**Kick-off: coaxial propulsion module for the tower-service drone**

The national grid operator is tendering for drones that carry insulators and tools up to transmission towers. We will bid with a heavy-lift aircraft on four arms. Each arm ends in a coaxial propulsion module: two electric propellers on one centre line, with their motor controllers and a navigation light. We need 300 modules a year.

**Lift.** 450 N per module in hover, on no more than 7.7 kW, and 900 N for a few seconds in gusts. Propeller speed stays at or below 2,750 rpm.

**Supply and signals.** The aircraft brings two separate, fused battery feeds to the arm's root, 88.8 V nominal and 100.8 V full. Each has its own throttle pulse (1,000 to 2,000 microseconds) and CAN at 1 Mbit/s. No single electrical fault may stop both propellers or put out the light.

**Yaw.** The aircraft's centre is 1.2 m from the module's. Shifting thrust between the two propellers must turn the aircraft at least half as hard again as their drag torque alone would.

**Fit.** The arm belongs to the module. It is our stock carbon tube, 55 mm outside and 51 mm inside, and its root end lies 820 mm from the propellers' centre line. The propellers may sweep no further than 800 mm from that line. For the van, one person must bring the module, without tools, down to 280 mm wide, 450 mm high and 1,000 mm long, and it must stay that way when carried.

**Mass.** At most 12.5 kg with the arm.

**Environment.** Outdoors in rain and dust, from -20 to 45 °C.

**Service.** Field crews must be able to change one motor or one controller with hand tools and leave the others in place.

**Cost.** This is a premium product. Lift, mass and fault tolerance come before price, but we will not pay for tooling that this volume can't repay.

The designer's answer:

## What the lift asks of each rotor

Each rotor must give 225 N in hover and 450 N at peak. My blade estimate is 16 N m at 2,000 rpm and 32 N m at 2,750 rpm. Shaft power in hover is 2 x 16 x 209 rad/s = 6.7 kW, so motors and controllers together must reach 87%.

Lift grows with the square of speed, so blades that give 225 N at 2,000 rpm give 225 x 1.375² = 425 N at 2,750 rpm. At 45 °C the air is thinner than the 15 °C air of this estimate, which leaves 425 x 288 / 318 = 385 N. The blades need more pitch, enough for 225 N at 2,750 / √2 = 1,945 rpm in that heat; torque, hover power and yaw must then be worked out anew. At the same losses, hover there takes 6.7 x √(318 / 288) = 7.0 kW on the shafts, which asks 91%.

At peak the arm's root sees up to 900 N x 0.82 m = 738 N m. The tube's section modulus is 4,260 mm3, which gives 173 MPa. Its maker must say what the laminate bears.

## Main choices

| Choice | Taken | Rejected | Why |
|---|---|---|---|
| Propeller | 1,400 mm | 1,200 mm | Ideal hover power rises from 4.9 to 5.7 kW. At the same losses the shafts take 7.8 kW, over the limit before any electrical loss |
| | | 1,590 mm | Saves about 0.8 kW on the shafts, but fills the 800 mm circle and leaves nothing for blade flex |
| Motors | back to back, one above and one below the arm | both on one side, shafts one inside the other | One seized bearing could stop both |
| Drive | direct outrunner | small motor and gearbox | Adds gears, oil and seals that must live in rain and dust |
| Packing | blades fold on pivots | blades come off | Needs tools, and mixes up matched blades |
| Controllers | on the arm, in the propellers' wash | in the aircraft | Six heavy phase leads would run the whole arm, and the heat would lose its air stream |

## Leaning the motors for yaw

Each motor leans 2 degrees about the tube, so that both hubs lean to the same side. The sideways thrusts then oppose each other and cancel in hover. When thrust shifts from one rotor to the other, the difference pushes the arm sideways, in the same sense as the drag torque.

Drag gives 16 / 225 = 0.071 N m per newton shifted. The lean adds sin 2° x 1.2 m = 0.042, which is 59% more. It costs less than 0.1% of the lift.

## Motor

The motor is rated at 19 N m and 39 N m peak, against the 16 and 32 needed. At the 69 mm gap radius, 39 N m is a pull of 565 N. The stator has 36 teeth and the rotor 42 magnets, with a 0.4 mm air gap. About 35 rpm a volt gives 3,100 rpm unloaded on 88.8 V.

Torque goes from the magnets through the steel ring and the rotor frame, then through four M6 screws into the hub. The shaft carries only thrust and bending. The upper rotor pulls away from its base and the lower one pushes into its own, so the 6004 bearing at the propeller end is held both ways, between a step and a circlip. Its 450 N is small against a static rating of about 5 kN. The 6904 at the foot slides under a wave washer, so heat can't jam the pair.

Twenty vanes in the rotor draw air through the base and throw it out at the rim. The windings are varnished and open to that air.

## Folding hub

At 2,750 rpm a 0.28 kg blade, with its centre of mass at about 0.24 m, pulls with 0.28 x 0.24 x 288² = 5.6 kN. Each blade turns on a 14 mm steel sleeve that is bolted solid between hub and plate, so the M8 bolt never clamps the blade. Bearing pressure on the bronze bush is 5,600 / (14 x 15.8) = 25 MPa.

At peak each blade lifts 225 N, about 0.45 m outside its pivot, so the root bends with 100 N m. Beside the 18.2 mm hole, 37.8 x 16 mm of solid laminate is left: 100,000 / 1,613 = 62 MPa, and the pull adds 9 MPa. The hole's edge sees more, which must be worked out. The bush has less room to tilt than the washers, so the sleeve takes this moment too; wear there is to be tested. It adds 6 x 100,000 / (14 x 15.8²) = 172 MPa at the bush's ends, too much for a bronze bearing. The root's play must shrink until the washers take the moment, or the bush must grow longer.

A disc spring gives each fold an estimated 4.5 N m of friction. A folded blade held on edge needs about 0.5 N m.

That friction doesn't stop the rotors from turning. With the module on its side, two folded blades turn their rotor with 2 x 0.28 x 9.81 x 0.19 = 1.04 N m. So each module comes with a holder: two foam halves, together 220 mm wide, 382 mm high and 50 mm thick. They close by hand from both sides round the tube and all four blades, 400 mm from the propellers' centre line, under one hook-and-loop strap. There each rotor presses on the foam with 1.04 / 0.4 = 2.6 N. The flat blades in their slots keep the holder from turning about the tube. It comes off before flight, so the model leaves it out; a red ribbon shows when it is still on.

## Mount and arm

Two milled halves clamp the tube with four M6 screws at 8 N m, 6.7 kN each. The tube's wall is only 2 mm, so a bonded aluminium liner backs it under the clamp. A 6 mm cross pin locks the mount's place. It stands the way the halves close, so it can't hold them apart.

## Two channels, no conductor shared

Each controller has its own plug, two 16 mm2 supply leads, a signal cable and a string of LEDs in the lamp. At peak a motor takes 32 x 288 / 88.8 = 104 A before losses; the plugs bear 150 A. The 24 transistors lose about 5.3 W each at 130 A, 127 W in all, through a thermal pad into a finned case.

The leads lie in coils inside the tube. These pay out 85 mm at the root, so the plugs are fitted outside. Three 10 mm2 phase leads run from a plug on the controller to the motor. No cable crosses a moving joint.

## Pieces and processes at 300 a year

| Pieces | Material | Process |
|---|---|---|
| Mount halves, controller cases, collars | 6061-T6 | milled; too few for casting tools |
| Motor bases, covers | 6061-T6 | turned, then milled or drilled |
| Rotor frames; hubs and plates | 7075-T6 | turned and milled; milled |
| Flux rings | mild steel S235 | turned from tube, zinc plated |
| Shafts, pivot sleeves | stainless 420 | turned; shafts hardened and ground |
| Laminations, 42,600 a year | M270-35A | stamped, if this number repays a die |
| Blades | carbon-epoxy prepreg on a foam core | core moulded, skin laid by hand and cured in dies |
| Root bushes, friction washers | phosphor bronze, acetal | turned, cut from sheet |
| Controller lids | 5052-H32 | laser cut |
| Plug bulkhead | PA12 | printed |
| Carrying holder | polyethylene foam | cut from 50 mm sheet |
| Lamp lens, lead grommets | PC, EPDM | moulded |

Bearings, magnets, springs, plugs, screws, the holder's strap and the tube are bought.

## Assembly and field service

1. Bond the liner into the tube, fit the collars and pin, and close the mount.
2. Build each motor and screw it to its seat through four holes in the rotor cover.
3. Build each controller, draw its leads through the tube and plug in the motor.
4. Fit the plugs, bulkhead and lamp.
5. Balance the propellers and screw them on through the windows in their plates. The hubs then cover the motor-screw holes.

A motor comes off after its propeller, four screws each. A controller comes off with its leads, once their ends at the lamp and the root are freed: the power plug passes the slot in the tube's side.

## Check against the brief

| Target | Verdict |
|---|---|
| 450 N hover, 900 N peak, 2,750 rpm | 900 N is missed on the estimate, with about 850 N at 2,750 rpm, and 770 N at 45 °C; the rest is to be tested; the controllers must cap the speed, since 100.8 V allows 3,530 rpm unloaded; motor torque is about a fifth above the estimated need, less at full speed and with steeper blades |
| 7.7 kW in hover | to be tested; needs 87% from motors and controllers, 91% at 45 °C |
| No electrical fault stops both or puts out the light | planned so in the circuits, which have no conductor in common; both channels' leads share the tube, so damage from a short there is to be tested |
| Two feeds, 88.8 V, 100.8 V full | planned, each with its own plug and controller; plugs and transistors are for 150 V, but the winding is listed for only 100 V, which must be raised to 150 V too; to be tested |
| Throttle pulse and CAN for each channel | planned, both isolated; to be tested |
| Yaw half as hard again | 59% with the estimated drag torque, less with steeper blades; to be tested |
| Sweep within 800 mm | met, 703 mm with the lean |
| Packed 280 x 450 x 1,000 mm | met, about 230 x 391 x 896 mm |
| No tools, stays folded | folds by hand, friction to be tested; staying folded is planned with the foam holder, which takes 2.6 N from each rotor at rest; its grip in a jolting van is to be tested |
| 12.5 kg | estimated at 9.8 to 11 kg, inside the limit; to be weighed |
| -20 to 45 °C | the shrunk ring keeps 0.025 mm of its 0.09 mm fit at -20 °C, less tolerances, which must be set to leave some; its grip there and the winding's heat are to be tested |
| Rain and dust | controllers gasketed, bearings sealed, motors drain; to be tested |
| One motor or controller at a time | met for a motor; drawing a controller's leads out past the other's coils is to be tested |
| Cost | not costed; whether dies and moulds repay themselves at 300 modules a year must be worked out |

Still open:

- **Peak torque.** 39 N m at 130 A has little or nothing in hand, and on 88.8 V it fades above about 2,400 rpm. The 32 N m needed at full speed is the figure to prove first. Short of it, the winding must have fewer turns and take more current.
- **Iron loss.** The field alternates at 21 x 2,750 / 60 = 960 Hz. Sheet thinner than 0.35 mm would run cooler, and is needed if the winding gets too hot.
- **Soft starts.** Below 400 rpm the controller holds torque to 6 N m, so that the folds don't slip. Above that, it must spread each rise in torque over at least 0.2 s, or the blades may swing to their stops; this isn't in the model's control notes yet.
- **Shared structure.** Mount and tube carry both rotors; the fault tolerance is electrical only. If either breaks, the aircraft can fall, so both must first bear 1.5 x 900 = 1,350 N and pass a fatigue test. The buyer must be asked whether that will do.

The model that follows doesn't have the steeper blades or the changed pivots yet. Its release waits for them, for the load tests on mount and tube, and for the other tests named above.

design.py (build123d, millimetres) builds the pieces and their assembly, and ends with product, the parts list, where each made piece names the folder of its shop programs. Its other words: bodies: what moves as one, the first standing still; joins: how the copies of a body hold; joints: a tree, each at 0 in the pose drawn; holds_by: the pair that keeps a setting, or hand, or load; flexible: thin and springy; stops: copies that meet at the end of a range; cables: drawn only; order: each copy with the way it comes from, and how far; show: about six seconds of the product at work; stands: false if it is held, hung or bolted down; mounted: what a wall, door or bench holds; part_of: the larger machine; carries: the load of its use; yearly: how many are made in a year; spec: the ratings, loads, sizes and flows of such a product; drives: what moves each axis. Part 1 of 2:

FILE: design.py
"""Coaxial propulsion module of a heavy-lift multirotor: two canted outrunners, folding propellers, two controllers, a lamp."""

import functools
import math

from build123d import *


UP = (Align.CENTER, Align.CENTER, Align.MIN)
DOWN = (Align.CENTER, Align.CENTER, Align.MAX)
LEAD_IN, EDGE = 0.5, 0.3
CLEAR = {3: 3.4, 4: 4.5, 6: 6.6, 8: 8.4}  # clearance holes by screw
PITCH = {3: 0.5, 4: 0.7, 6: 1, 8: 1.25}
SINK_D = 6.8  # takes the head of ISO 10642 M3

# Arm tube: along +Y, its axis ARM_Z above the floor
ARM_Z = 195.3
TUBE_D, TUBE_BORE, TUBE_FRONT, TUBE_ROOT = 55, 51, -36.5, 820
LINER_D, LINER_BORE, LINER_L = 50.8, 47, 80  # it bears the clamp's squeeze
PIN_D, PIN_L, PIN_Y, PIN_HOLE_D = 6, 65, 31, 6.2  # the cross pin stands the way the clamp closes, so it can't stop it
BULKHEAD_D, BULKHEAD_L, BULKHEAD_WEB = 50.6, 20, 4
BULKHEAD_SCREW_Z, BULKHEAD_BOSS, INSERT_D, INSERT_L = 9, (15.5, 8), 4, 6
POWER_PLUG, POWER_PLUG_Z, PLUG_FLANGE, PLUG_SCREW_X = (28, 11), 8, (42, 13, 8), 17.5  # passes the tube's side slot
POLE_X = {"signal": -10.5, "plus": -2, "minus": 8.5}
# The leads lie in coils, which spring against the bore. They pay out 85 mm to the bulkhead and 65 mm to the lamp
SLACK_R, SLACK_Y, SLACK_TURNS, SLACK_ANGLES = 18, (290, 735), 3, {"minus": 30, "plus": 90, "signal": 150}
LAMP_SLACK_Y, LAMP_SLACK_ANGLE = (140, 75), 30  # one turn

# Mount: each half lies about the tube's axis, its motor seat up
CANT = 2
SEAT_Z, MOUNT_W, MOUNT_TOP_W, MOUNT_L, SPLIT = 78, 92, 75, 78, 1.5
KNEE_Z, KNEE_R = 14, 80
CHEEK, RAIL_Z, DECK_Z, WAIST, WAIST_L, ARCH_R = 16, 18, 63, 65, 36, 5.2
CLAMP_SCREWS = [(x, y) for x in (-38, 38) for y in (-12, 12)]  # 8 N m, crosswise: 7 kN each, 65 MPa in the rails
CROWN_WINDOW = [(11.5, 48.5), (15.5, 55.5), (9, 62.5), (-9, 62.5), (-15.5, 55.5), (-11.5, 48.5)]
CORNER_X, CORNER_Z, RING_R, WINDOW_R, CORNER_R = (5, 28.5), 43.5, 33, 3.1, 8
TIE_HOLE_D, TIE_HOLE_X, TIE_HOLE_Z = 3.4, 21.5, 61
LAMP_SCREW_Z, LAMP_THREAD = 35.5, 8
VENT_NOTCH, VENT_NOTCH_L = (30, 6.2), 8  # keeps the motor's front and rear slots open
MOTOR_THREAD, PILOT_DEPTH = 12.5, 20

# Motor: z = 0 on the mount's seat
PILOT_D, PILOT_H, PILOT_PLAY = 52, 3, 0.06
MOTOR_SCREW_R, MOTOR_SCREW_ANGLES, ACCESS_D = 35, (39, 141, 219, 321), 11  # they pass holes in the closed rotor, which the hub then covers
BASE_R, BASE_FLAT_R, BASE_H, BASE_SKIRT_R, BASE_FLOOR, WELL_FLOOR, TROUGH_R = 73.5, 66.5, 9.5, 71, 3, 5, 65.5
COLUMN_R, COLUMN_H, STEP_R, CARRIER_R, CARRIER_BORE_R, LEDGE_R = 25, 46, 16.5, 48.96, 46, 51.5
RIB_W, RIB_ANGLES, WELL_R = 4, (60, 120, 240, 300), 5.2
INNER_SLOTS = (43, 5, 38, (0, 90, 180, 270))  # radius, width, degrees between the ends' centres, places
OUTER_SLOTS = (57, 5, 19, (0, 45, 135, 180, 225, 270, 315))
RIM_SLOTS = (70.25, 3.5, 18, [270 + k * 360 / 14 for k in range(14)])
LEAD_R, LEAD_ANGLES, LEAD_HOLE_D = 58.5, (70, 90, 110), 10
DIMPLES, DIMPLE_D, DIMPLE_DEPTH = [(x, -42) for x in (-27, 27)], 2, 1.5  # two small holes before the mount's foot
HEAD_BEARING, FOOT_BEARING = (20, 42, 12, 27), (20, 37, 9, 25.5)  # 6004 and 6904: bore, outside, width, inner ring
# One screw clamps frame, spacers and both inner rings on the shaft. The head bearing, between the step and a circlip, takes the thrust
# both ways; the foot bearing's outer ring slides, and the wave washer on it preloads the two with 120 N and carries no thrust
HEAD_Z, FOOT_Z, SEAT_TIGHT, SEAT_LOOSE = 30, -1, 0.03, 0.02  # head seat P7, since the column grows when hot; foot seat G6
WAVE, SNAP_RING, GROOVE_D, GROOVE_W = (32, 36.5, 1.5), 1.75, 44.5, 1.85  # groove to DIN 472
SPACER_D, SPACER_BORE, HEAD_SPACER_H, SHAFT_CAP_T, SHAFT_SINK_D = 25, 20.1, 5, 6, 18
CAP_R, CAP_T, CAP_FLOOR, CAP_HOLLOW_R, CAP_SPIGOT_H = 25.5, 6.5, 2, 16.5, 1.5
CAP_SCREW_R, CAP_SCREW_ANGLES, CAP_THREAD = 21.5, (90, 210, 330), 9
STATOR_R, STATOR_BORE_R, YOKE_R, SHOE_R, TEETH, TOOTH_W, SLOT_MOUTH = 69, 49, 53, 67.8, 36, 6, 2.4  # a tooth is half the slot pitch wide
SHEET, SHEETS, STACK_Z = 0.35, 71, 11
STACK_H = SHEET * SHEETS
CARRIER_H = 36
KEY_D, KEY_L, KEY_ANGLE = 5, 16, RIB_ANGLES[0]
COAT, COAT_R = 0.25, (49.5, 51.7, 68.6)  # insulation on slots and end faces: where it begins on top and below, and where it ends
COIL_R, COIL_BUILD, COIL_END, TAIL_Z = (53.4, 67.2), (1.4, 2.6), 4.2, -2  # 7 turns a tooth, two paths a phase
RING_OD_R, RING_BORE_R, RING_Z, RING_TOP, FLARE_Z, RIM_R = 74, 71.2, 10.5, 40, 35.5, 76
RIBS, RIB_PITCH, RIB_FIRST, FLUTE_R, FLUTE_DEPTH = 8, 2.9, 13, 3, 0.25
POLES, MAGNET_W, MAGNET_T, MAGNET_H, GLUE = 42, 9.2, 1.8, 25, 0.03
SPIGOT_BORE_R, FINGER_H, SHRINK = 69.6, 3, 0.09  # the ring is shrunk on, and is still tight at -20 C
FRAME_UNDER, FRAME_SEAT_Z, FRAME_TOP, FRAME_HUB_R, RECESS_R = 44, 47, 57.5, 29.5, 26.5
PUTTY_R, PUTTY_Z = 72, (41.5, 43.5)  # groove for the balancing putty: 60 mm of it trim 40 g mm
VANES, VANE_T, SHORT_VANE_R, VENT_Z, VENT_TOP, VENT_R, DUCT_R = 20, 3, 55, 45, 54, 1.5, 3.2
CROWN_R, COVER_TOP, COVER_RIM = 42, 60, 3
SHAFT_D, SHAFT_THREAD, SHAFT_FOOT, SHAFT_TOP, SHAFT_ROOT_R = 20, 24, FOOT_Z + 0.5, 66, 0.5
JOURNAL_R = SHAFT_D / 2 + 0.003  # k5
FLANGE_R, FLANGE_Z, FLANGE_TOP, FLANGE_SCREW_R = 18, 55, 59.5, 14.2
COVER_SCREW_R, HUB_SCREW_R = 24, 22.5

# Propeller hub, in the motor's frame
HUB_L, HUB_W, HUB_NOSE, HUB_CORNER_R, HUB_BEVEL = 148, 59, 19, 16, 2
HUB_DECK, BLOCK_L, BLOCK_TOP, LAND_L, WELL_W, WELL_Z = 73.8, 45, 91, 16, 43, 68
STOP_EDGE_R, RELIEF_Z = 3, 69  # the folded blade meets a rounded edge
# At each pivot a sleeve is let into body and plate and bolted solid between them (22 N m, 15 kN), and the plate seats on the block's lands.
# The blade turns on the sleeve; a disc spring under it gives the friction, and is no part of the bolted stack
PIVOT_X, PIVOT_Z, PIVOT_L, HEAD_SLOT = 51, 65.5, 50, (22, 13.2)  # the slot holds the bolt's head
SLEEVE_D, SLEEVE_PLAY, SLEEVE_DEPTH = 14, 0.03, 5.5
WASHER_D, WASHER_T, ROOT_T, ROOT_PLAY, BUSH_D, BUSH_HOLE_D = 44, 1, 16, 0.3, 18, 18.2  # the play takes up the scatter of root and washers
SPRING, SPRING_H, SPRING_SEAT = (18.3, 35.5, 0.9), 1.5, (18, 36)  # pressed from 2.05 it gives 700 N, and the fold 4.5 N m of friction
NUT_WASHER, NUT_THREAD = (8.4, 16, 1.6), 6.8  # ISO 7089 under a full-height nut
ROOT_Z = HUB_DECK + ROOT_PLAY + WASHER_T
PLATE_Z = ROOT_Z + ROOT_T + WASHER_T
SLEEVE_Z, SLEEVE_L = HUB_DECK - SLEEVE_DEPTH, PLATE_Z - HUB_DECK + 2 * SLEEVE_DEPTH
PLATE_T, PLATE_BEVEL, TRAY_L, TRAY_DEPTH, SPINE_W = 10, 3, 68, 2.5, 10
BLADE_Z = ROOT_Z + ROOT_T / 2
FOLD = 91.1

# Blade: about its pivot, outward along +X, leading edge toward -Y
ROOT_R, ROOT_DRAFT, EDGE_T = 28, 2, 0.9
BLEED_AT, BLEED_D = (535, -9, 3), 0.8  # a pinhole in the underside lets the core's gas out in the cure; radius, y, z
BLADE = [  # radius; leading edge y, z; trailing edge y, z; thickness; camber; 1 a slab to 0 an aerofoil
    (80, -ROOT_R, 0, ROOT_R, 0, ROOT_T, 0, 1),
    (100, -28.5, 1.5, 31, -2.5, 15.5, 0.3, 0.75),
    (120, -28.5, 4.5, 39, -7, 14.5, 1, 0.45),
    (145, -28.5, 7.5, 50, -12.5, 13, 2.5, 0.15),
    (175, -29, 8.7, 60, -16.8, 11.5, 3.5, 0),
    (210, -29.5, 8.8, 64, -18.6, 10.5, 4, 0),
    (250, -29.5, 8.5, 60.5, -17.2, 9.5, 4, 0),
    (290, -29.5, 7.8, 54, -13.5, 8.5, 3.5, 0),
    (340, -29.5, 7, 46.5, -9.7, 7.5, 3, 0),
    (420, -29, 5.5, 38.5, -7.3, 6.3, 2.6, 0),
    (500, -28, 4.3, 31, -5.5, 5.2, 2.2, 0),
    (580, -27, 3.3, 24.5, -4, 4.3, 1.8, 0),
    (630, -25, 2.6, 21, -3.1, 3.8, 1.5, 0),
    (665, -19.5, 2, 18.5, -2.3, 3.2, 1.2, 0),
    (700, -9, 1.2, 16, -1.4, 2.6, 0.8, 0),
]
CORE = [  # radius; from and to, in parts of the chord; skin. Inboard of it the root is solid laminate
    (95, 0.1, 0.9, 4),
    (120, 0.06, 0.92, 2.2),
    (150, 0.04, 0.86, 1.3),
    (210, 0.04, 0.8, 1),
    (290, 0.05, 0.76, 1),
    (380, 0.07, 0.7, 0.9),
    (470, 0.1, 0.64, 0.8),
    (540, 0.14, 0.54, 0.8),
]

# Controller: X along the tube, z = 0 at the roots of the fins
CASE_Y, CASE_L, CASE_W, CASE_H, CASE_WALL, END_WALL, CASE_R = 188, 176, 66, 32, 3, 5, 5  # behind the fins lies the capacitors' bay
LID_SCREWS = [(x, s * y) for x, y in ((-83, 28), (-28, 35), (28, 35), (83, 28)) for s in (-1, 1)]
CORNER_SCREWS, RIB_SCREWS = LID_SCREWS[:2] + LID_SCREWS[-2:], LID_SCREWS[2:-2]
LID_THREAD, BOSS_R, ROOM_R = 9.5, 5, 4.2
FINS, FIN_X, FIN_T, FIN_PITCH, FIN_H, FIN_W, FIN_NOTCH = 18, -32, 2, 6, 8, 58, (14, 3)
GASKET_T, GASKET_GAP, STOP_R, LID_T, EAR_W = 1.5, 1.2, 3, 3, 60  # the lid seats on eight stops, the gasket squeezed by a fifth
EAR_SCREWS = [(x, y) for x in (-96, 96) for y in (-25, 25)]
COLLAR_W, COLLAR_H, COLLAR_T, COLLAR_LUG, PINCH_Z, SLIT, COLLAR_THREAD = 66, 63, 10, (24, 42), 36.5, 2, 9
COLLAR_BORE, COLLAR_PIN, TUBE_PIN_D = TUBE_D + 0.1, (4, 8), 4.2  # a pin places and clocks each collar on the tube
LID_Z = CASE_H + GASKET_GAP
CASE_X = COLLAR_W / 2 + LID_T + LID_Z
POWER_Z, POWER_T, POWER_SIZE, STANDOFF_H = 8, 2, (164, 58), 12
LOGIC_Z, LOGIC_T, LOGIC_X, LOGIC_W = POWER_Z + POWER_T + STANDOFF_H, 1.6, (-70, -2), 58
SPACERS = [(x, y) for x in (-66, -8) for y in (-25, 25)]
SPACER_BOSS_R, SPACER_THREAD, BOARD_HOLE_D = 3, 5.5, 3.2
CAN_X, CAN_PITCH = 14.2, 18.8  # the capacitors' rows; four screws between them hold the board down
BAY_SCREWS = [(CAN_X + k * CAN_PITCH, side * CAN_PITCH / 2) for k in (1.5, 2.5) for side in (-1, 1)]
PAD_SIZE, PAD_X, PAD_T, PAD_GAP, TRANSISTOR_H = (50, 54), -37, 1, 0.8, 0.9  # the transistors hang under the board, their cooling faces on the pad
PAD_Z, DECK_L = POWER_Z - TRANSISTOR_H - PAD_GAP, SPACERS[-1][0] - SPACERS[0][0] + 2 * SPACER_BOSS_R
POSTS, POST_D, POST_H, POST_PIN_D, POST_PIN_L, POST_HOLE_D, POST_THREAD = [(-76, y) for y in (-12, 0, 12)], 8.5, 11.5, 5.8, 3.5, 6, 11
SOCKET_Z, SOCKET_NECK, SOCKET_PLAY, SOCKET_FACE, SOCKET_H, PLUG_H = 22, (35, 9), 0.6, (38, 12), 8, 10
SOCKET_FLANGE, SOCKET_SCREWS, SOCKET_THREAD, LUG_W, LUG_T = (54, 2.5), [(-23, 0), (23, 0)], 8, 9, 1.5  # its three lugs are screwed down on the posts
GROMMET_AT, GROMMET_SIZE, GROMMET_LIP, GROMMET_L, GROMMET_NOSE = (3.5, -4.5), (46, 14), 3, 15, 1.5
GROMMET_OVER, GROMMET_GRIP = 0.5, 0.9  # it is larger than its slots a side, and its holes are this part of their leads: seal and strain relief
SUPPLY_D, PHASE_D, SIGNAL_D, LAMP_LEAD_D = 8, 6.5, 5, 3
LEAD_X = {"lamp": -14, "signal": -7, "plus": 5.5, "minus": 18.5}
PHASE_BENDS = [(31, 50, 46, 30), (28, 49, 32, 40), (20, 47, 28, 40)]  # where each phase lead passes the tube, and its lean there
HEADER_AT = (-8, 0)  # joins the two boards
LEAD_D = {"lamp": LAMP_LEAD_D, "signal": SIGNAL_D, "plus": SUPPLY_D, "minus": SUPPLY_D}

# Lamp: z = 0 on the mount's front face
LENS_R, LENS_SKIRT, LENS_H, LENS_WALL, LENS_RINGS, LENS_EAR = 31, 3.5, 13, 2.2, (10, 15.5, 21.5), (9, 2)
LAMP_BOARD_R, LAMP_BOARD_T, LAMP_BOARD_Z, LAMP_PLUG_AT = 28.3, 1.6, 0.3, (10, 9)
LAMP_GASKET = (54.5, 46, 4)  # foam, squeezed by 30% between the board and the tube's end


def polar(radius, angle):
    return radius * math.cos(math.radians(angle)), radius * math.sin(math.radians(angle))


def circle_of(radius, angles):
    return [polar(radius, angle) for angle in angles]


MOTOR_SCREWS = circle_of(MOTOR_SCREW_R, MOTOR_SCREW_ANGLES)
CAP_SCREWS = circle_of(CAP_SCREW_R, CAP_SCREW_ANGLES)
FLANGE_SCREWS = circle_of(FLANGE_SCREW_R, range(0, 360, 90))
COVER_SCREWS = circle_of(COVER_SCREW_R, range(0, 360, 90))
HUB_SCREWS = circle_of(HUB_SCREW_R, range(45, 360, 90))
LEAD_HOLES = circle_of(LEAD_R, LEAD_ANGLES)
PIVOTS = [(PIVOT_X, 0), (-PIVOT_X, 0)]
SEAT = Pos(0, 0, SEAT_Z) * Rot(0, CANT, 0)
SOCKET = Location(Plane((-CASE_L / 2, 0, SOCKET_Z), (0, 1, 0), (-1, 0, 0)))
SIDEWAYS = [Rot(0, 90, 0), Rot(0, -90, 0)]
PLUG_SCREWS = [(x, y) for y in (-POWER_PLUG_Z, POWER_PLUG_Z) for x in (-PLUG_SCREW_X, PLUG_SCREW_X)]
BULKHEAD_SINK_R, INSERT_R = TUBE_D / 2 - 0.15, BULKHEAD_D / 2 - 0.1


def half_section(points):
    """The face that a turned piece is revolved from: (radius, z) all round."""
    with BuildSketch(Plane.XZ) as section:
        with BuildLine():
            Polyline(*points, close=True)
        make_face()
    return section.sketch


# ---------------------------------------------------------------- arm and mount


def make_arm_tube():
    with BuildPart() as tube:
        with BuildSketch(Plane.XZ.offset(-TUBE_FRONT)):
            Circle(TUBE_D / 2)
            Circle(TUBE_BORE / 2, mode=Mode.SUBTRACT)
        extrude(amount=TUBE_FRONT - TUBE_ROOT)
        with Locations((0, PIN_Y, 0)):
            Cylinder(PIN_D / 2 + GLUE, 2 * TUBE_D, mode=Mode.SUBTRACT)
        with Locations(*[(0, CASE_Y + x, 0) for x, _ in EAR_SCREWS[::2]]):
            Cylinder(TUBE_PIN_D / 2, TUBE_D, rotation=(0, 90, 0), align=UP, mode=Mode.SUBTRACT)
        for side in (1, -1):  # a slot for each controller's leads
            with BuildSketch(Plane.YZ):
                with Locations((CASE_Y + GROMMET_AT[0], -side * GROMMET_AT[1])):
                    SlotOverall(*GROMMET_SIZE)
            extrude(amount=side * TUBE_D, mode=Mode.SUBTRACT)
        with Locations(*[Pos(0, TUBE_ROOT - BULKHEAD_L + BULKHEAD_SCREW_Z, 0) * side * Pos(0, 0, BULKHEAD_SINK_R) for side in SIDEWAYS]):
            CounterSinkHole(CLEAR[3] / 2, SINK_D / 2, TUBE_D - TUBE_BORE, counter_sink_angle=90)
    return tube.part


def make_tube_liner():
    with BuildPart() as liner:
        Cylinder(LINER_D / 2, LINER_L, align=UP)
        chamfer(liner.edges().filter_by(GeomType.CIRCLE), LEAD_IN)
        Hole(LINER_BORE / 2)
        with Locations((0, 0, PIN_Y - TUBE_FRONT)):
            Cylinder(PIN_HOLE_D / 2, 2 * LINER_D, rotation=(90, 0, 0), mode=Mode.SUBTRACT)
    return liner.part


def make_plug_bulkhead():
    with BuildPart() as bulkhead:
        Cylinder(BULKHEAD_D / 2, BULKHEAD_L, align=UP)
        chamfer(bulkhead.edges().filter_by(GeomType.CIRCLE), LEAD_IN)
        with BuildSketch(Plane.XY.offset(BULKHEAD_WEB)):
            Circle(BULKHEAD_D / 2 - 1.5)
        extrude(amount=BULKHEAD_L, mode=Mode.SUBTRACT)
        with BuildSketch():
            Circle(BULKHEAD_D / 2 - 1)
            Rectangle(BULKHEAD_D, BULKHEAD_BOSS[1], mode=Mode.INTERSECT)
            Rectangle(2 * BULKHEAD_BOSS[0], BULKHEAD_D, mode=Mode.SUBTRACT)
        extrude(amount=BULKHEAD_SCREW_Z + BULKHEAD_BOSS[1] / 2)
        with Locations(Location((0, 0, BULKHEAD_SCREW_Z), (0, 90, 0))):
            Cylinder(INSERT_D / 2, 2 * BULKHEAD_D, mode=Mode.SUBTRACT)
        with BuildSketch():
            with Locations((0, POWER_PLUG_Z), (0, -POWER_PLUG_Z)):
                RectangleRounded(POWER_PLUG[0] + 0.6, POWER_PLUG[1] + 0.6, 3.3)
            with Locations(*PLUG_SCREWS):
                Circle(CLEAR[3] / 2)
        extrude(amount=BULKHEAD_WEB, mode=Mode.SUBTRACT)
    return bulkhead.part


def mount_outline():
    """A mount half seen along the tube, before its bore."""
    fall = MOUNT_TOP_W / 2 * math.tan(math.radians(CANT))
    with BuildSketch() as outline:
        Polygon((MOUNT_W / 2, SPLIT / 2), (MOUNT_W / 2, KNEE_Z), (MOUNT_TOP_W / 2, SEAT_Z - fall),
                (-MOUNT_TOP_W / 2, SEAT_Z + fall), (-MOUNT_W / 2, KNEE_Z), (-MOUNT_W / 2, SPLIT / 2), align=None)
        fillet(outline.vertices().filter_by_position(Axis.Y, KNEE_Z - 1, KNEE_Z + 1), KNEE_R)
    return outline.sketch


def mount_windows():
    with BuildSketch() as corner:
        Polygon((CORNER_X[0], 0), (CORNER_X[1], 0), (CORNER_X[1], CORNER_Z), (CORNER_X[0], CORNER_Z), align=None)
        Circle(RING_R, mode=Mode.SUBTRACT)
        outer = corner.vertices().sort_by_distance((CORNER_X[1], CORNER_Z))
        fillet(outer[1:], WINDOW_R)
        fillet(corner.vertices().sort_by_distance((CORNER_X[1], CORNER_Z))[0], CORNER_R)
        mirror(about=Plane.YZ)
    with BuildSketch() as windows:
        Polygon(*CROWN_WINDOW, align=None)
        fillet(windows.vertices(), WINDOW_R)
        add(corner.sketch)
    return windows.sketch


def vent_notch():
    with BuildSketch() as notch:
        with Locations((0, SEAT_Z)):
            SlotOverall(*VENT_NOTCH, rotation=-CANT)
    return notch.sketch


def mount_half(front, clamp_hole):
    """Two cheeks, joined by two clamp rails and the motor's deck. front: the side of Y that carries the lamp."""
    arch = MOUNT_L - 2 * CHEEK
    with BuildPart() as half:
        with BuildSketch(Plane.XZ):
            add(mount_outline())
            Circle(TUBE_D / 2, mode=Mode.SUBTRACT)  # H8 on the arm tube
            add(mount_windows(), mode=Mode.SUBTRACT)
            with Locations((TIE_HOLE_X, TIE_HOLE_Z), (-TIE_HOLE_X, TIE_HOLE_Z)):
                Circle(TIE_HOLE_D / 2, mode=Mode.SUBTRACT)
        extrude(amount=MOUNT_L / 2, both=True)
        with BuildSketch(Plane.YZ):
            with Locations((0, (RAIL_Z + DECK_Z) / 2)):
                RectangleRounded(arch, DECK_Z - RAIL_Z, ARCH_R)
        extrude(amount=MOUNT_W, both=True, mode=Mode.SUBTRACT)
        with Locations(*[(side * (WAIST + MOUNT_W) / 2, 0, DECK_Z) for side in (-1, 1)]):  # lets the driver down to the rails
            Box(MOUNT_W, WAIST_L, DECK_Z - RAIL_Z, mode=Mode.SUBTRACT)
        with Locations(*[(x, y, 0) for x, y in CLAMP_SCREWS]):
            Cylinder(clamp_hole / 2, RAIL_Z + 1, align=UP, mode=Mode.SUBTRACT)
        with Locations((0, -front * PIN_Y, 0)):
            Cylinder(PIN_HOLE_D / 2, PIN_L / 2 + 1, align=UP, mode=Mode.SUBTRACT)
        with Locations(SEAT):
            Cylinder(PILOT_D / 2, PILOT_DEPTH, align=DOWN, mode=Mode.SUBTRACT)
            Cone(PILOT_D / 2, PILOT_D / 2 + LEAD_IN, LEAD_IN, align=DOWN, mode=Mode.SUBTRACT)
            with Locations(*MOTOR_SCREWS):
                Cylinder(3, MOTOR_THREAD, align=DOWN, mode=Mode.SUBTRACT)
        for side in (-1, 1):
            extrude(Plane.XZ.offset(side * (MOUNT_L - VENT_NOTCH_L) / 2) * vent_notch(), amount=VENT_NOTCH_L / 2, both=True, mode=Mode.SUBTRACT)
        with Locations(Location((0, front * MOUNT_L / 2, LAMP_SCREW_Z), (-90 * front, 0, 0))):
            Cylinder(1.5, LAMP_THREAD, align=DOWN, mode=Mode.SUBTRACT)
    return half.part


def make_upper_mount():
    return mount_half(-1, CLEAR[6])


def make_lower_mount():
    return mount_half(1, 6)


# ---------------------------------------------------------------- motor

HEAD_SEAT_R, FOOT_SEAT_R = (HEAD_BEARING[1] - SEAT_TIGHT) / 2, (FOOT_BEARING[1] + SEAT_LOOSE) / 2
HEAD_TOP, FOOT_TOP = HEAD_Z + HEAD_BEARING[2], FOOT_Z + FOOT_BEARING[2]
STEP_Z = FOOT_TOP + WAVE[2]
BASE_BORE = [(HEAD_SEAT_R + LEAD_IN, COLUMN_H), (HEAD_SEAT_R, COLUMN_H - LEAD_IN), (HEAD_SEAT_R, HEAD_Z), (STEP_R, HEAD_Z),
             (STEP_R, STEP_Z), (FOOT_SEAT_R, STEP_Z), (FOOT_SEAT_R, LEAD_IN - PILOT_H), (FOOT_SEAT_R + LEAD_IN, -PILOT_H)]
BASE_UNDER = [((PILOT_D - PILOT_PLAY) / 2 - LEAD_IN, -PILOT_H), ((PILOT_D - PILOT_PLAY) / 2, LEAD_IN - PILOT_H), ((PILOT_D - PILOT_PLAY) / 2, 0),
              (BASE_FLAT_R, 0), (BASE_R, BASE_R - BASE_FLAT_R), (BASE_R, BASE_H)]
BASE_TROUGH = [(BASE_SKIRT_R, BASE_H), (BASE_SKIRT_R, BASE_FLOOR + BASE_SKIRT_R - TROUGH_R), (TROUGH_R, BASE_FLOOR), (LEDGE_R, BASE_FLOOR)]
BASE_TOWER = [(LEDGE_R, STACK_Z), (CARRIER_R, STACK_Z), (CARRIER_R, CARRIER_H - LEAD_IN), (CARRIER_R - LEAD_IN, CARRIER_H),
              (COLUMN_R, CARRIER_H), (COLUMN_R, COLUMN_H - LEAD_IN), (COLUMN_R - LEAD_IN, COLUMN_H)]


def base_wells():
    with BuildSketch() as wells:
        Circle(CARRIER_BORE_R)
        Circle(COLUMN_R, mode=Mode.SUBTRACT)
        for angle in RIB_ANGLES[:2]:
            Rectangle(2 * BASE_R, RIB_W, rotation=angle, mode=Mode.SUBTRACT)
        fillet(wells.vertices().filter_by(lambda v: abs(v.Y) > 1), WELL_R)
    return wells.sketch


def arc_slots(radius, width, span, places):
    with BuildSketch() as slots:
        for angle in places:
            with BuildLine(mode=Mode.PRIVATE):
                arc = CenterArc((0, 0), radius, angle - span / 2, span)
            SlotArc(arc, width)
    return slots.sketch


def make_motor_base():
    with BuildPart() as base:
        revolve(half_section(BASE_BORE + BASE_UNDER + BASE_TROUGH + BASE_TOWER), Axis.Z)
        with Locations((0, 0, HEAD_TOP)):
            Cylinder(GROOVE_D / 2, GROOVE_W, align=UP, mode=Mode.SUBTRACT)
        extrude(Pos(0, 0, WELL_FLOOR) * base_wells(), amount=CARRIER_H - WELL_FLOOR, dir=(0, 0, 1), mode=Mode.SUBTRACT)
        for slots in (INNER_SLOTS, OUTER_SLOTS, RIM_SLOTS):
            extrude(arc_slots(*slots), amount=BASE_H, dir=(0, 0, 1), mode=Mode.SUBTRACT)
        with Locations(*MOTOR_SCREWS):
            Cylinder(CLEAR[6] / 2, WELL_FLOOR, align=UP, mode=Mode.SUBTRACT)
        with Locations(*LEAD_HOLES):
            Cylinder(LEAD_HOLE_D / 2, BASE_FLOOR, align=UP, mode=Mode.SUBTRACT)
        with Locations(*DIMPLES):
            Cylinder(DIMPLE_D / 2, DIMPLE_DEPTH, align=UP, mode=Mode.SUBTRACT)
        with Locations(*[(x, y, -PILOT_H) for x, y in CAP_SCREWS]):
            Cylinder(1.5, CAP_THREAD, align=UP, mode=Mode.SUBTRACT)
        with Locations((*polar(STATOR_BORE_R, KEY_ANGLE), CARRIER_H)):
            Cylinder(KEY_D / 2, KEY_L + 0.5, align=DOWN, mode=Mode.SUBTRACT)
    return base.part


CAP_SPIGOT_R = FOOT_BEARING[1] / 2 - 0.1
CAP_PROFILE = [(0, -CAP_T), (CAP_R - 0.3, -CAP_T), (CAP_R, 0.3 - CAP_T), (CAP_R, 0), (CAP_SPIGOT_R, 0), (CAP_SPIGOT_R, CAP_SPIGOT_H - LEAD_IN),
               (CAP_SPIGOT_R - LEAD_IN, CAP_SPIGOT_H), (CAP_HOLLOW_R, CAP_SPIGOT_H), (CAP_HOLLOW_R, CAP_FLOOR - CAP_T), (0, CAP_FLOOR - CAP_T)]


def make_bearing_cover():
    with BuildPart() as cover:
        revolve(half_section(CAP_PROFILE), Axis.Z)
        with Locations(*[Location((x, y, -CAP_T), (180, 0, 0)) for x, y in CAP_SCREWS]):
            CounterSinkHole(CLEAR[3] / 2, SINK_D / 2, CAP_T, counter_sink_angle=90)
    return cover.part


def stator_slot(coat=0):
    """The room between two teeth, about +X, bare or inside its coat."""
    with BuildSketch() as slot:
        Circle(SHOE_R - coat)
        Circle(YOKE_R + coat, mode=Mode.SUBTRACT)
        Polygon((0, 0), polar(2 * SHOE_R, -180 / TEETH), polar(2 * SHOE_R, 180 / TEETH), align=None, mode=Mode.INTERSECT)
        for side in (-1, 1):
            Rectangle(4 * SHOE_R, TOOTH_W + 2 * coat, rotation=side * 180 / TEETH, mode=Mode.SUBTRACT)
        if not coat:
            fillet(slot.vertices(), 0.5)
        with Locations((STATOR_R, 0)):
            Rectangle(2 * (STATOR_R - COIL_R[1]), SLOT_MOUTH - 2 * coat)
    return slot.sketch


def make_stator_lamination():
    with BuildPart() as lamination:
        with BuildSketch():
            Circle(STATOR_R)
            Circle(STATOR_BORE_R, mode=Mode.SUBTRACT)
            with PolarLocations(0, TEETH, start_angle=180 / TEETH):
                add(stator_slot(), mode=Mode.SUBTRACT)
            with Locations(polar(STATOR_BORE_R, KEY_ANGLE)):
                Circle(KEY_D / 2 + GLUE, mode=Mode.SUBTRACT)
        extrude(amount=SHEET)
    return lamination.part


def make_stator_insulation():
    """Epoxy powder fused onto the bonded stack. Bore, seat and pole faces are masked."""
    top_r, under_r, outer_r = COAT_R
    with BuildPart() as coat:
        revolve(half_section([(under_r, -COAT), (outer_r, -COAT), (outer_r, STACK_H + COAT), (top_r, STACK_H + COAT), (top_r, STACK_H), (under_r, STACK_H)]), Axis.Z)
        with BuildSketch(Plane.XY.offset(-COAT)):
            with PolarLocations(0, TEETH, start_angle=180 / TEETH):
                add(stator_slot(COAT))
        extrude(amount=STACK_H + 2 * COAT, mode=Mode.SUBTRACT)
        extrude(make_stator_lamination().faces().sort_by(Axis.Z)[0], amount=STACK_H, dir=(0, 0, 1), mode=Mode.SUBTRACT)
    return coat.part


def make_stator_winding():
    """A coil on each tooth, and the ring of jumpers and star point. The phase leads are the winding's own strands in silicone sleeves,
    with no joint inside the motor. The single turns are"""
    with BuildPart() as coil:
        for radius, build in zip(COIL_R, COIL_BUILD):
            with BuildSketch(Plane.YZ.offset(radius)):
                with Locations((0, STACK_H / 2)):
                    RectangleRounded(TOOTH_W + 2 * build, STACK_H + 2 * COIL_END, build + 1.5)
        loft()
        with Locations((0, 0, STACK_H / 2)):
            Box(2 * STATOR_R, TOOTH_W + 2 * COAT, STACK_H + 2 * COAT, mode=Mode.SUBTRACT)
    with BuildPart() as winding:
        with PolarLocations(0, TEETH):
            add(coil.part)
        with BuildSketch(Plane.XY.offset(STACK_H + 0.6)):
            Circle(COIL_R[0] + 0.8)
            Circle(STATOR_BORE_R + 1, mode=Mode.SUBTRACT)
        extrude(amount=COIL_END - 1.2)
        with Locations(*[(x, y, -1) for x, y in LEAD_HOLES]):
            Cylinder(PHASE_D / 2, STACK_Z - 1 - TAIL_Z, align=DOWN)
    return winding.part


RING_OUTSIDE = [(RING_OD_R - 0.3, RING_Z), (RING_OD_R, RING_Z + 0.3), (RING_OD_R, FLARE_Z), (RIM_R, RING_TOP - 0.5), (RIM_R, RING_TOP)]
RING_INSIDE = [(RING_BORE_R + LEAD_IN, RING_TOP), (RING_BORE_R, RING_TOP - LEAD_IN), (RING_BORE_R, RING_Z + 0.3), (RING_BORE_R + 0.3, RING_Z)]
FLUTES = [RIB_FIRST + k * RIB_PITCH for k in range(RIBS)]


def make_flux_ring():
    with BuildPart() as ring:
        revolve(half_section(RING_OUTSIDE + RING_INSIDE), Axis.Z)
        with BuildSketch(Plane.XZ):
            with Locations(*[(RING_OD_R + FLUTE_R - FLUTE_DEPTH, z) for z in FLUTES]):
                Circle(FLUTE_R)
        revolve(axis=Axis.Z, mode=Mode.SUBTRACT)
    return ring.part


def make_magnet():
    with BuildPart() as magnet:
        with BuildSketch():
            Circle(RING_BORE_R - GLUE)
            Circle(RING_BORE_R - MAGNET_T, mode=Mode.SUBTRACT)
            Rectangle(RIM_R, MAGNET_W, align=(Align.MIN, Align.CENTER), mode=Mode.INTERSECT)
        extrude(amount=MAGNET_H)
    return magnet.part


MAGNET_TOP, SPIGOT_R = STACK_Z + MAGNET_H, RING_BORE_R + SHRINK / 2
FRAME_INSIDE = [(SPIGOT_BORE_R, MAGNET_TOP - FINGER_H), (SPIGOT_BORE_R, FRAME_UNDER), (RECESS_R, FRAME_UNDER), (RECESS_R, FRAME_SEAT_Z),
                (SHAFT_D / 2 + 0.31, FRAME_SEAT_Z), (SHAFT_D / 2 + 0.01, FRAME_SEAT_Z + 0.3)]
FRAME_SEAT = [(SHAFT_D / 2 + 0.01, FLANGE_Z - LEAD_IN), (SHAFT_D / 2 + 0.01 + LEAD_IN, FLANGE_Z), (FLANGE_R + 0.2, FLANGE_Z), (FLANGE_R + 0.2, FRAME_TOP)]
FRAME_CROWN = [(CROWN_R - 1, FRAME_TOP), (RIM_R, VENT_TOP - 0.1)]
FRAME_OUTSIDE = [(RIM_R, RING_TOP), (SPIGOT_R, RING_TOP), (SPIGOT_R, MAGNET_TOP - FINGER_H + 0.3), (SPIGOT_R - 0.3, MAGNET_TOP - FINGER_H)]


def frame_duct():
    """The opening between two long vanes, from +X on, with the short vane that hangs in from the rim."""
    with BuildSketch() as duct:
        Circle(STATOR_R)
        Circle(FRAME_HUB_R, mode=Mode.SUBTRACT)
        Polygon((0, 0), (2 * RIM_R, 0), polar(2 * RIM_R, 720 / VANES), align=None, mode=Mode.INTERSECT)
        for angle in (0, 720 / VANES):
            Rectangle(4 * RIM_R, VANE_T, rotation=angle, mode=Mode.SUBTRACT)
        with Locations(Location(polar(SHORT_VANE_R + RIM_R / 2, 360 / VANES), 360 / VANES)):
            SlotOverall(RIM_R, VANE_T, mode=Mode.SUBTRACT)
        fillet(duct.vertices().filter_by(lambda v: abs(math.hypot(v.X, v.Y) - SHORT_VANE_R) > VANE_T), DUCT_R)
    return duct.sketch


def frame_vent():
    """The notch through the rim between two vanes, from +X on."""
    near, far, wide = SHORT_VANE_R + 2 * VANE_T, RIM_R + 2 * VANE_T, 360 / VANES
    with BuildSketch() as vent:
        Polygon((near, 0), (far, 0), polar(far, wide), polar(near, wide), align=None)
        for angle in (0, wide):
            Rectangle(4 * RIM_R, VANE_T, rotation=angle, mode=Mode.SUBTRACT)
    return vent.sketch


def make_rotor_frame():
    with BuildPart() as vent:
        extrude(Pos(0, 0, VENT_Z) * frame_vent(), amount=COVER_TOP - VENT_Z, dir=(0, 0, 1))
        fillet(vent.edges().group_by(Axis.Z)[0].filter_by(lambda e: abs(e.tangent_at(0).X) > 0.9), VENT_R)
    with BuildPart() as passage:
        extrude(Pos(0, 0, RING_TOP) * frame_duct(), amount=COVER_TOP - RING_TOP, dir=(0, 0, 1))
        with PolarLocations(0, 2, angular_range=720 / VANES):
            add(vent.part)
    with BuildPart() as frame:
        revolve(half_section(FRAME_INSIDE + FRAME_SEAT + FRAME_CROWN + FRAME_OUTSIDE), Axis.Z)
        with Locations((0, 0, PUTTY_Z[0])):
            Cylinder(PUTTY_R, PUTTY_Z[1] - PUTTY_Z[0], align=UP, mode=Mode.SUBTRACT)
        with PolarLocations(0, VANES // 2, start_angle=360 / VANES):
            add(passage.part, mode=Mode.SUBTRACT)
        with Locations((0, 0, MAGNET_TOP)):  # leaves a finger between each two magnets
            with PolarLocations(SPIGOT_BORE_R, POLES):
                Box(4 * MAGNET_T, MAGNET_W + 0.1, FINGER_H, align=DOWN, mode=Mode.SUBTRACT)
        with Locations((0, 0, FRAME_SEAT_Z)):
            with Locations(*HUB_SCREWS):
                Cylinder(3, FRAME_TOP, align=UP, mode=Mode.SUBTRACT)
            with Locations(*FLANGE_SCREWS, *COVER_SCREWS):
                Cylinder(1.5, FRAME_TOP, align=UP, mode=Mode.SUBTRACT)
    return frame.part


COVER_BORE_R = FLANGE_R + 0.03
COVER_UNDER = [(COVER_BORE_R + 0.3, FRAME_TOP), (CROWN_R, FRAME_TOP), (RIM_R - 1, VENT_TOP + 0.1), (RIM_R, VENT_TOP + 0.1)]
COVER_OUTSIDE = [(RIM_R, VENT_TOP + COVER_RIM - 0.6), (RIM_R - 0.6, VENT_TOP + COVER_RIM), (CROWN_R, COVER_TOP), (COVER_BORE_R, COVER_TOP)]


def make_rotor_cover():
    with BuildPart() as cover:
        revolve(half_section(COVER_UNDER + COVER_OUTSIDE + [(COVER_BORE_R, FRAME_TOP + 0.3)]), Axis.Z)
        with Locations((0, 0, COVER_TOP)):
            with Locations(*HUB_SCREWS):
                Hole(CLEAR[6] / 2)
            with Locations(*MOTOR_SCREWS):
                Hole(ACCESS_D / 2)
            with Locations(*COVER_SCREWS):
                CounterSinkHole(CLEAR[3] / 2, SINK_D / 2, counter_sink_angle=90)
    return cover.part


SHAFT_JOURNAL = [(JOURNAL_R - LEAD_IN, SHAFT_FOOT), (JOURNAL_R, SHAFT_FOOT + LEAD_IN), (JOURNAL_R, FLANGE_Z), (FLANGE_R, FLANGE_Z)]
SHAFT_HEAD = [(FLANGE_R, FLANGE_TOP - 0.3), (FLANGE_R - 0.3, FLANGE_TOP), (SHAFT_D / 2 - 0.02, FLANGE_TOP), (SHAFT_D / 2 - 0.02, SHAFT_TOP - LEAD_IN), (SHAFT_D / 2 - 0.02 - LEAD_IN, SHAFT_TOP)]


def make_rotor_shaft():
    with BuildPart() as shaft:
        revolve(half_section([(0, SHAFT_FOOT), *SHAFT_JOURNAL, *SHAFT_HEAD, (0, SHAFT_TOP)]), Axis.Z)
        roots = shaft.edges().filter_by(GeomType.CIRCLE).filter_by_position(Axis.Z, FLANGE_Z, FLANGE_TOP)
        fillet(roots.filter_by(lambda edge: edge.radius <= SHAFT_D / 2), SHAFT_ROOT_R)
        with Locations((0, 0, SHAFT_FOOT)):
            Cylinder(4, SHAFT_THREAD, align=UP, mode=Mode.SUBTRACT)
        with Locations(*[(x, y, FLANGE_TOP) for x, y in FLANGE_SCREWS]):
            CounterSinkHole(CLEAR[3] / 2, SINK_D / 2, FLANGE_TOP - FLANGE_Z, counter_sink_angle=90)
    return shaft.part


def plain_bush(outside, bore, length):
    """A turned bush with broken edges, standing on z = 0."""
    with BuildPart() as bush:
        Cylinder(outside / 2, length, align=UP)
        Hole(bore / 2)
        chamfer(bush.edges().filter_by(GeomType.CIRCLE), EDGE)
    return bush.part


def make_head_spacer():
    return plain_bush(SPACER_D, SPACER_BORE, HEAD_SPACER_H)


def make_bearing_spacer():
    return plain_bush(SPACER_D, SPACER_BORE, HEAD_Z - FOOT_TOP)


def make_shaft_cap():
    with BuildPart() as cap:
        Cylinder(SPACER_D / 2, SHAFT_CAP_T, align=DOWN)
        chamfer(cap.edges().filter_by(GeomType.CIRCLE), EDGE)
        CounterSinkHole(CLEAR[8] / 2, SHAFT_SINK_D / 2, counter_sink_angle=90)
    return cap.part


# ---------------------------------------------------------------- propeller


def hub_outline():
    with BuildSketch() as outline:
        Rectangle(HUB_L, HUB_W)
        chamfer(outline.vertices(), HUB_NOSE)
        fillet(outline.vertices(), HUB_CORNER_R)
    return outline.sketch


def hub_reliefs():
    """Pockets in the underside, which take the propeller's balancing putty"""
    with BuildSketch() as reliefs:
        with Locations(*[(x, y) for x in (-PIVOT_X + 7, PIVOT_X - 7) for y in (-19, 19)]):
            RectangleRounded(28, 12, WELL_R)
    return reliefs.sketch


def hub_cheeks():
    with BuildSketch() as cheeks:
        RectangleRounded(BLOCK_L, HUB_W, STOP_EDGE_R)
        Rectangle(BLOCK_L, WELL_W, mode=Mode.SUBTRACT)
    return cheeks.sketch


def head_slots():
    with BuildSketch() as slots:
        with Locations(*PIVOTS):
            SlotOverall(*HEAD_SLOT)
    return slots.sketch


def make_hub_body():
    with BuildPart() as hub:
        extrude(Pos(0, 0, COVER_TOP) * hub_outline(), amount=HUB_DECK - COVER_TOP)
        chamfer(hub.edges().group_by(Axis.Z)[0], HUB_BEVEL)
        extrude(Pos(0, 0, HUB_DECK) * hub_cheeks(), amount=BLOCK_TOP - HUB_DECK)
        with BuildSketch(Plane.XY.offset(BLOCK_TOP)):
            Rectangle(LAND_L, HUB_W)
            Rectangle(LAND_L, WELL_W, mode=Mode.SUBTRACT)
        extrude(amount=PLATE_Z - BLOCK_TOP)
        with BuildSketch(Plane.XY.offset(WELL_Z)):
            RectangleRounded(WELL_W, WELL_W, WELL_R)
        extrude(amount=HUB_DECK - WELL_Z, mode=Mode.SUBTRACT)
        with BuildSketch(Plane.XY.offset(HUB_DECK)):
            with Locations(*PIVOTS):
                Circle(SPRING_SEAT[1] / 2)
                Circle(SPRING_SEAT[0] / 2, mode=Mode.SUBTRACT)
        extrude(amount=ROOT_PLAY - SPRING_H, mode=Mode.SUBTRACT)
        extrude(Pos(0, 0, COVER_TOP) * hub_reliefs(), amount=RELIEF_Z - COVER_TOP, mode=Mode.SUBTRACT)
        extrude(Pos(0, 0, COVER_TOP) * head_slots(), amount=PIVOT_Z - COVER_TOP, mode=Mode.SUBTRACT)
        with Locations(Location((0, 0, COVER_TOP), (180, 0, 0))):
            CounterSinkHole(SHAFT_D / 2 + 0.01, SHAFT_D / 2 + LEAD_IN, counter_sink_angle=90)
            with Locations(*HUB_SCREWS):
                Hole(CLEAR[6] / 2, WELL_Z - COVER_TOP)
        with Locations(*[(x, y, HUB_DECK) for x, y in PIVOTS]):
            CounterBoreHole(CLEAR[8] / 2, SLEEVE_D / 2, SLEEVE_DEPTH)
            CounterSinkHole(CLEAR[8] / 2, SLEEVE_D / 2 + EDGE, counter_sink_angle=90)
    return hub.part


def plate_windows():
    width = (WELL_W - SPINE_W) / 2
    with BuildSketch() as windows:
        with Locations((0, (SPINE_W + width) / 2), (0, -(SPINE_W + width) / 2)):
            RectangleRounded(BLOCK_L, width, WELL_R)
    return windows.sketch


def make_hub_plate():
    with BuildPart() as plate:
        extrude(hub_outline(), amount=PLATE_T)
        chamfer(plate.edges().group_by(Axis.Z)[-1], PLATE_BEVEL)
        with BuildSketch(Plane.XY.offset(PLATE_T)):
            RectangleRounded(TRAY_L, WELL_W, WELL_R)
        extrude(amount=-TRAY_DEPTH, mode=Mode.SUBTRACT)
        extrude(plate_windows(), amount=PLATE_T, mode=Mode.SUBTRACT)
        with Locations(*[Location((x, y, 0), (180, 0, 0)) for x, y in PIVOTS]):
            CounterBoreHole(CLEAR[8] / 2, SLEEVE_D / 2, SLEEVE_DEPTH)
            CounterSinkHole(CLEAR[8] / 2, SLEEVE_D / 2 + EDGE, counter_sink_angle=90)
    return plate.part


def make_pivot_sleeve():
    return plain_bush(SLEEVE_D - SLEEVE_PLAY, CLEAR[8], SLEEVE_L)

def read_off(rows, radius):
    """A table's values at a radius, on a smooth curve that leaves the root level and never overshoots."""
    steps = [b[0] - a[0] for a, b in zip(rows, rows[1:])]
    rates = [[(v - u) / h for u, v in zip(a[1:], b[1:])] for a, b, h in zip(rows, rows[1:], steps)]
    slopes = [[0] * len(rates[0]), *([2 * p * q / (p + q) if p * q > 0 else 0 for p, q in zip(a, b)] for a, b in zip(rates, rates[1:])), rates[-1]]
    k = max(i for i in range(len(steps)) if rows[i][0] <= radius)
    t, h = (radius - rows[k][0]) / steps[k], steps[k]
    return [(1 + 2 * t) * (1 - t) ** 2 * a + t * (1 - t) ** 2 * h * p + t * t * (3 - 2 * t) * b + t * t * (t - 1) * h * q
            for a, b, p, q in zip(rows[k][1:], rows[k + 1][1:], slopes[k], slopes[k + 1])]


def aerofoil(radius, first=0, last=1, skin=0):
    """The blade's section at a radius, with NACA four-digit thickness; or its core's, over a part of the chord and a skin thinner."""
    lead_y, lead_z, trail_y, trail_z, thickness, camber, slab = read_off(BLADE, radius)

    def point(s, side):
        naca = 5 * (0.2969 * math.sqrt(s) - 0.126 * s - 0.3516 * s**2 + 0.2843 * s**3 - 0.1036 * s**4)
        half = (1 - slab) * ((thickness - EDGE_T * 0.3) * naca + EDGE_T * s / 2) + slab * thickness / 2 - skin
        return Vector(radius - PIVOT_X, lead_y + s * (trail_y - lead_y), lead_z + s * (trail_z - lead_z) + 4 * camber * s * (1 - s) + side * half)

    draft = (thickness / 2 - skin) * math.tan(math.radians(ROOT_DRAFT)) / (trail_y - lead_y)
    round_nose = 0 if skin else 1 - slab
    start, end = first + draft + round_nose * 0.04, last - draft
    spots = [(math.sqrt(start) + (math.sqrt(end) - math.sqrt(start)) * k / 8) ** 2 for k in range(9)]
    edges = []
    for side in (1, -1):
        nose, shoulder = point(first, 0), point(start, side)
        pull = (nose + shoulder) / 2 + (nose - point(start, 0)) * 0.45 * round_nose
        edges += [Edge.make_bezier(nose, pull, shoulder), Edge.make_spline([point(s, side) for s in spots], parameters=list(range(9))),
                  Edge.make_line(point(end, side), point(last, 0))]
    return Face(Wire(edges))


def stations(rows, count):
    return [rows[0][0] + (rows[-1][0] - rows[0][0]) * (k / count) ** 1.25 for k in range(count + 1)]


@functools.cache
def blade_outside():
    """The round root, drafted from its middle plane, and the loft that grows from it."""
    high = ROOT_T / 2
    flat = ROOT_R - high * math.tan(math.radians(ROOT_DRAFT))
    with BuildPart() as body:
        with BuildSketch(Plane.YZ):
            Polygon((0, -high), (flat, -high), (ROOT_R, 0), (flat, high), (0, high), align=None)
        revolve(axis=Axis.Z, revolution_arc=180)
        with BuildSketch(Plane.YZ):
            Polygon((flat, -high), (ROOT_R, 0), (flat, high), (-flat, high), (-ROOT_R, 0), (-flat, -high), align=None)
        extrude(amount=BLADE[0][0] - PIVOT_X)
        loft([aerofoil(radius) for radius in stations(BLADE, 32)])
    return body.part


@functools.cache
def make_upper_blade_core():
    with BuildPart() as core:
        loft([aerofoil(radius, *read_off(CORE, radius)) for radius in stations(CORE, 22)])
    return core.part


@functools.cache
def make_upper_blade():
    """Carbon-epoxy prepreg, wrapped round the foam core and cured with it in heated matched dies at 125 C and 0.5 MPa.
    Half of each skin is twill at 45 degrees, for torsion; half is tape from tip to root. The plies run on past the bush, and more are
    laid between them until the root is solid."""
    with BuildPart() as blade:
        add(blade_outside())
        add(make_upper_blade_core(), mode=Mode.SUBTRACT)
        Hole(BUSH_HOLE_D / 2)
        with Locations(Pos(-PIVOT_X, 0, 0) * Pos(BLEED_AT)):
            Cylinder(BLEED_D / 2, ROOT_T, align=DOWN, mode=Mode.SUBTRACT)
    return blade.part


def make_lower_blade_core():
    with BuildPart() as core:
        add(mirror(make_upper_blade_core(), Plane.XZ, mode=Mode.PRIVATE))
    return core.part


def make_lower_blade():
    with BuildPart() as blade:
        add(mirror(make_upper_blade(), Plane.XZ, mode=Mode.PRIVATE))
    return blade.part


BUSH_BORE, BUSH_L = SLEEVE_D + 0.03, ROOT_T - 0.2


def make_root_bush():
    return plain_bush(BUSH_D, BUSH_BORE, BUSH_L)


def make_friction_washer():
    with BuildPart() as washer:
        Cylinder(WASHER_D / 2, WASHER_T, align=UP)
        Hole(SLEEVE_D / 2 + 0.15)
    return washer.part


# ---------------------------------------------------------------- controller


def case_outline():
    with BuildSketch() as outline:
        RectangleRounded(CASE_L, CASE_W, CASE_R)
        with Locations(*[(x, math.copysign(CASE_W / 2, y)) for x, y in RIB_SCREWS]):  # a rib for each middle screw
            RegularPolygon(RIB_SCREWS[-1][1] - CASE_W / 2 + BOSS_R * math.sqrt(2), 4)
        fillet(outline.vertices().filter_by_position(Axis.X, -CASE_L / 4, CASE_L / 4), BOSS_R)
    return outline.sketch


def case_room(length=CASE_L - 2 * END_WALL, width=CASE_W - 2 * CASE_WALL, boss=BOSS_R, corner=ROOM_R):
    """The room inside the walls, less the corner bosses; drawn smaller, the power board's outline."""
    with BuildSketch() as room:
        Rectangle(length, width)
        with Locations(*CORNER_SCREWS):
            Circle(boss, mode=Mode.SUBTRACT)
        fillet(room.vertices(), corner)
    return room.sketch


def case_deck():
    """The thermal pad's seat: the room, less a tongue from the wall under each board spacer and a boss under each screw."""
    with BuildSketch() as deck:
        add(case_room())
        with Locations(*[(x, y + math.copysign(CASE_WALL, y)) for x, y in SPACERS]):
            SlotCenterToCenter(2 * CASE_WALL, 2 * SPACER_BOSS_R, rotation=90, mode=Mode.SUBTRACT)
        fillet(deck.vertices().filter_by(lambda v: abs(v.Y) > POWER_SIZE[1] / 2 and abs(v.X - PAD_X) < DECK_L / 2 + 1), ROOM_R)
        with Locations(*BAY_SCREWS):
            Circle(SPACER_BOSS_R, mode=Mode.SUBTRACT)
    return deck.sketch


def case_wells():
    """The room at both ends of that seat, where the floor is thin."""
    with BuildSketch() as wells:
        add(case_room())
        with Locations((PAD_X, 0)):
            Rectangle(DECK_L, CASE_W, mode=Mode.SUBTRACT)
        fillet(wells.vertices().filter_by(lambda v: abs(v.X - PAD_X) < DECK_L / 2 + 1), ROOM_R)
        with Locations(*BAY_SCREWS):
            Circle(SPACER_BOSS_R, mode=Mode.SUBTRACT)
    return wells.sketch


def make_controller_case():
    with BuildPart() as case:
        extrude(case_outline(), amount=CASE_H)
        for room, floor in ((case_room(), POWER_Z), (case_deck(), PAD_Z), (case_wells(), CASE_WALL)):
            extrude(Pos(0, 0, floor) * room, amount=CASE_H, dir=(0, 0, 1), mode=Mode.SUBTRACT)
        with Locations((FIN_X, 0)):
            with GridLocations(FIN_PITCH, 0, FINS, 1):
                Box(FIN_T, FIN_W, FIN_H, align=DOWN)
        with Locations((0, 0, -FIN_H)):
            Box(CASE_L, *FIN_NOTCH, align=UP, mode=Mode.SUBTRACT)
        with BuildSketch(Plane.YZ.offset(-CASE_L / 2)):
            with Locations((0, SOCKET_Z)):
                SlotOverall(SOCKET_NECK[0] + SOCKET_PLAY, SOCKET_NECK[1] + SOCKET_PLAY)
        extrude(amount=END_WALL + 1, mode=Mode.SUBTRACT)
        with Locations(*[SOCKET * Pos(x, y) for x, y in SOCKET_SCREWS]):
            Cylinder(1.5, SOCKET_THREAD, align=DOWN, mode=Mode.SUBTRACT)
        with Locations(*[(x, y, LID_Z) for x, y in LID_SCREWS]):
            Cylinder(STOP_R, GASKET_GAP, align=DOWN)
            Cylinder(1.5, LID_THREAD, align=DOWN, mode=Mode.SUBTRACT)
        with Locations(*[(x, y, POWER_Z) for x, y in SPACERS + BAY_SCREWS]):
            Cylinder(1.5, SPACER_THREAD, align=DOWN, mode=Mode.SUBTRACT)
    return case.part


def make_lid_gasket():
    with BuildPart() as gasket:
        with BuildSketch():
            add(case_outline())
            add(case_room(), mode=Mode.SUBTRACT)
            with Locations(*LID_SCREWS):
                Circle(STOP_R + 0.2, mode=Mode.SUBTRACT)
        extrude(amount=GASKET_T)
    return gasket.part


def make_controller_lid():
    with BuildPart() as lid:
        with BuildSketch():
            add(case_outline())
            RectangleRounded(2 * (EAR_SCREWS[-1][0] + 6), EAR_W, CASE_R)
            with Locations(GROMMET_AT):
                SlotOverall(*GROMMET_SIZE, mode=Mode.SUBTRACT)
            with Locations(*EAR_SCREWS):
                Circle(CLEAR[4] / 2, mode=Mode.SUBTRACT)
        extrude(amount=LID_T)
        with Locations(*[(x, y, LID_T) for x, y in LID_SCREWS]):
            CounterSinkHole(CLEAR[3] / 2, SINK_D / 2, counter_sink_angle=90)
    return lid.part


def make_thermal_pad():
    with BuildPart() as pad:
        with BuildSketch():
            RectangleRounded(*PAD_SIZE, 2)
        extrude(amount=PAD_T)
    return pad.part


def make_power_board():
    with BuildPart() as board:
        with BuildSketch():
            add(case_room(*POWER_SIZE, BOSS_R + 1, ROOM_R - 1))
            with Locations(*SPACERS, *BAY_SCREWS):
                Circle(BOARD_HOLE_D / 2, mode=Mode.SUBTRACT)
            with Locations(*POSTS, (LEAD_X["plus"], GROMMET_AT[1]), (LEAD_X["minus"], GROMMET_AT[1])):
                Circle(POST_HOLE_D / 2, mode=Mode.SUBTRACT)
        extrude(amount=POWER_T)
    return board.part


def make_logic_board():
    with BuildPart() as board:
        with BuildSketch():
            with Locations((sum(LOGIC_X) / 2, 0)):
                RectangleRounded(LOGIC_X[1] - LOGIC_X[0], LOGIC_W, 3)
            with Locations(*SPACERS):
                Circle(BOARD_HOLE_D / 2, mode=Mode.SUBTRACT)
        extrude(amount=LOGIC_T)
    return board.part


POST_PROFILE = [(POST_PIN_D / 2 - 0.3, -POST_PIN_L), (POST_PIN_D / 2, 0.3 - POST_PIN_L), (POST_PIN_D / 2, 0), (POST_D / 2, 0), (POST_D / 2, POST_H)]
LUG_Z = POWER_Z + POWER_T + POST_H


def make_phase_post():
    with BuildPart() as post:
        revolve(half_section([(0, -POST_PIN_L), *POST_PROFILE, (0, POST_H)]), Axis.Z)
        with Locations((0, 0, POST_H)):
            Hole(2, POST_THREAD)
    return post.part


GROMMET_FLANGE = (LID_T, COLLAR_W / 2 + LID_T - TUBE_D / 2)  # from and to, from the lid's inner face


def make_lead_grommet():
    with BuildPart() as grommet:
        with BuildSketch():
            SlotOverall(GROMMET_SIZE[0] + 2 * GROMMET_OVER, GROMMET_SIZE[1] + 2 * GROMMET_OVER)
        extrude(amount=GROMMET_L)
        chamfer(grommet.edges().group_by(Axis.Z)[-1], GROMMET_NOSE)
        with BuildSketch(Plane.XY.offset(GROMMET_FLANGE[0])):
            SlotOverall(GROMMET_SIZE[0] + 2 * GROMMET_LIP, GROMMET_SIZE[1] + 2 * GROMMET_LIP)
        extrude(amount=GROMMET_FLANGE[1] - GROMMET_FLANGE[0])
        for lead, x in LEAD_X.items():
            with Locations((x - GROMMET_AT[0], 0)):
                Hole(GROMMET_GRIP * LEAD_D[lead] / 2)
    return grommet.part


def collar_outline():
    with BuildSketch() as outline:
        RectangleRounded(COLLAR_W, COLLAR_H, 2)
        Rectangle(*COLLAR_LUG, align=(Align.CENTER, Align.MAX))
        fillet(outline.vertices().filter_by(lambda v: abs(v.X) < COLLAR_LUG[0]), 1.5)
    return outline.sketch
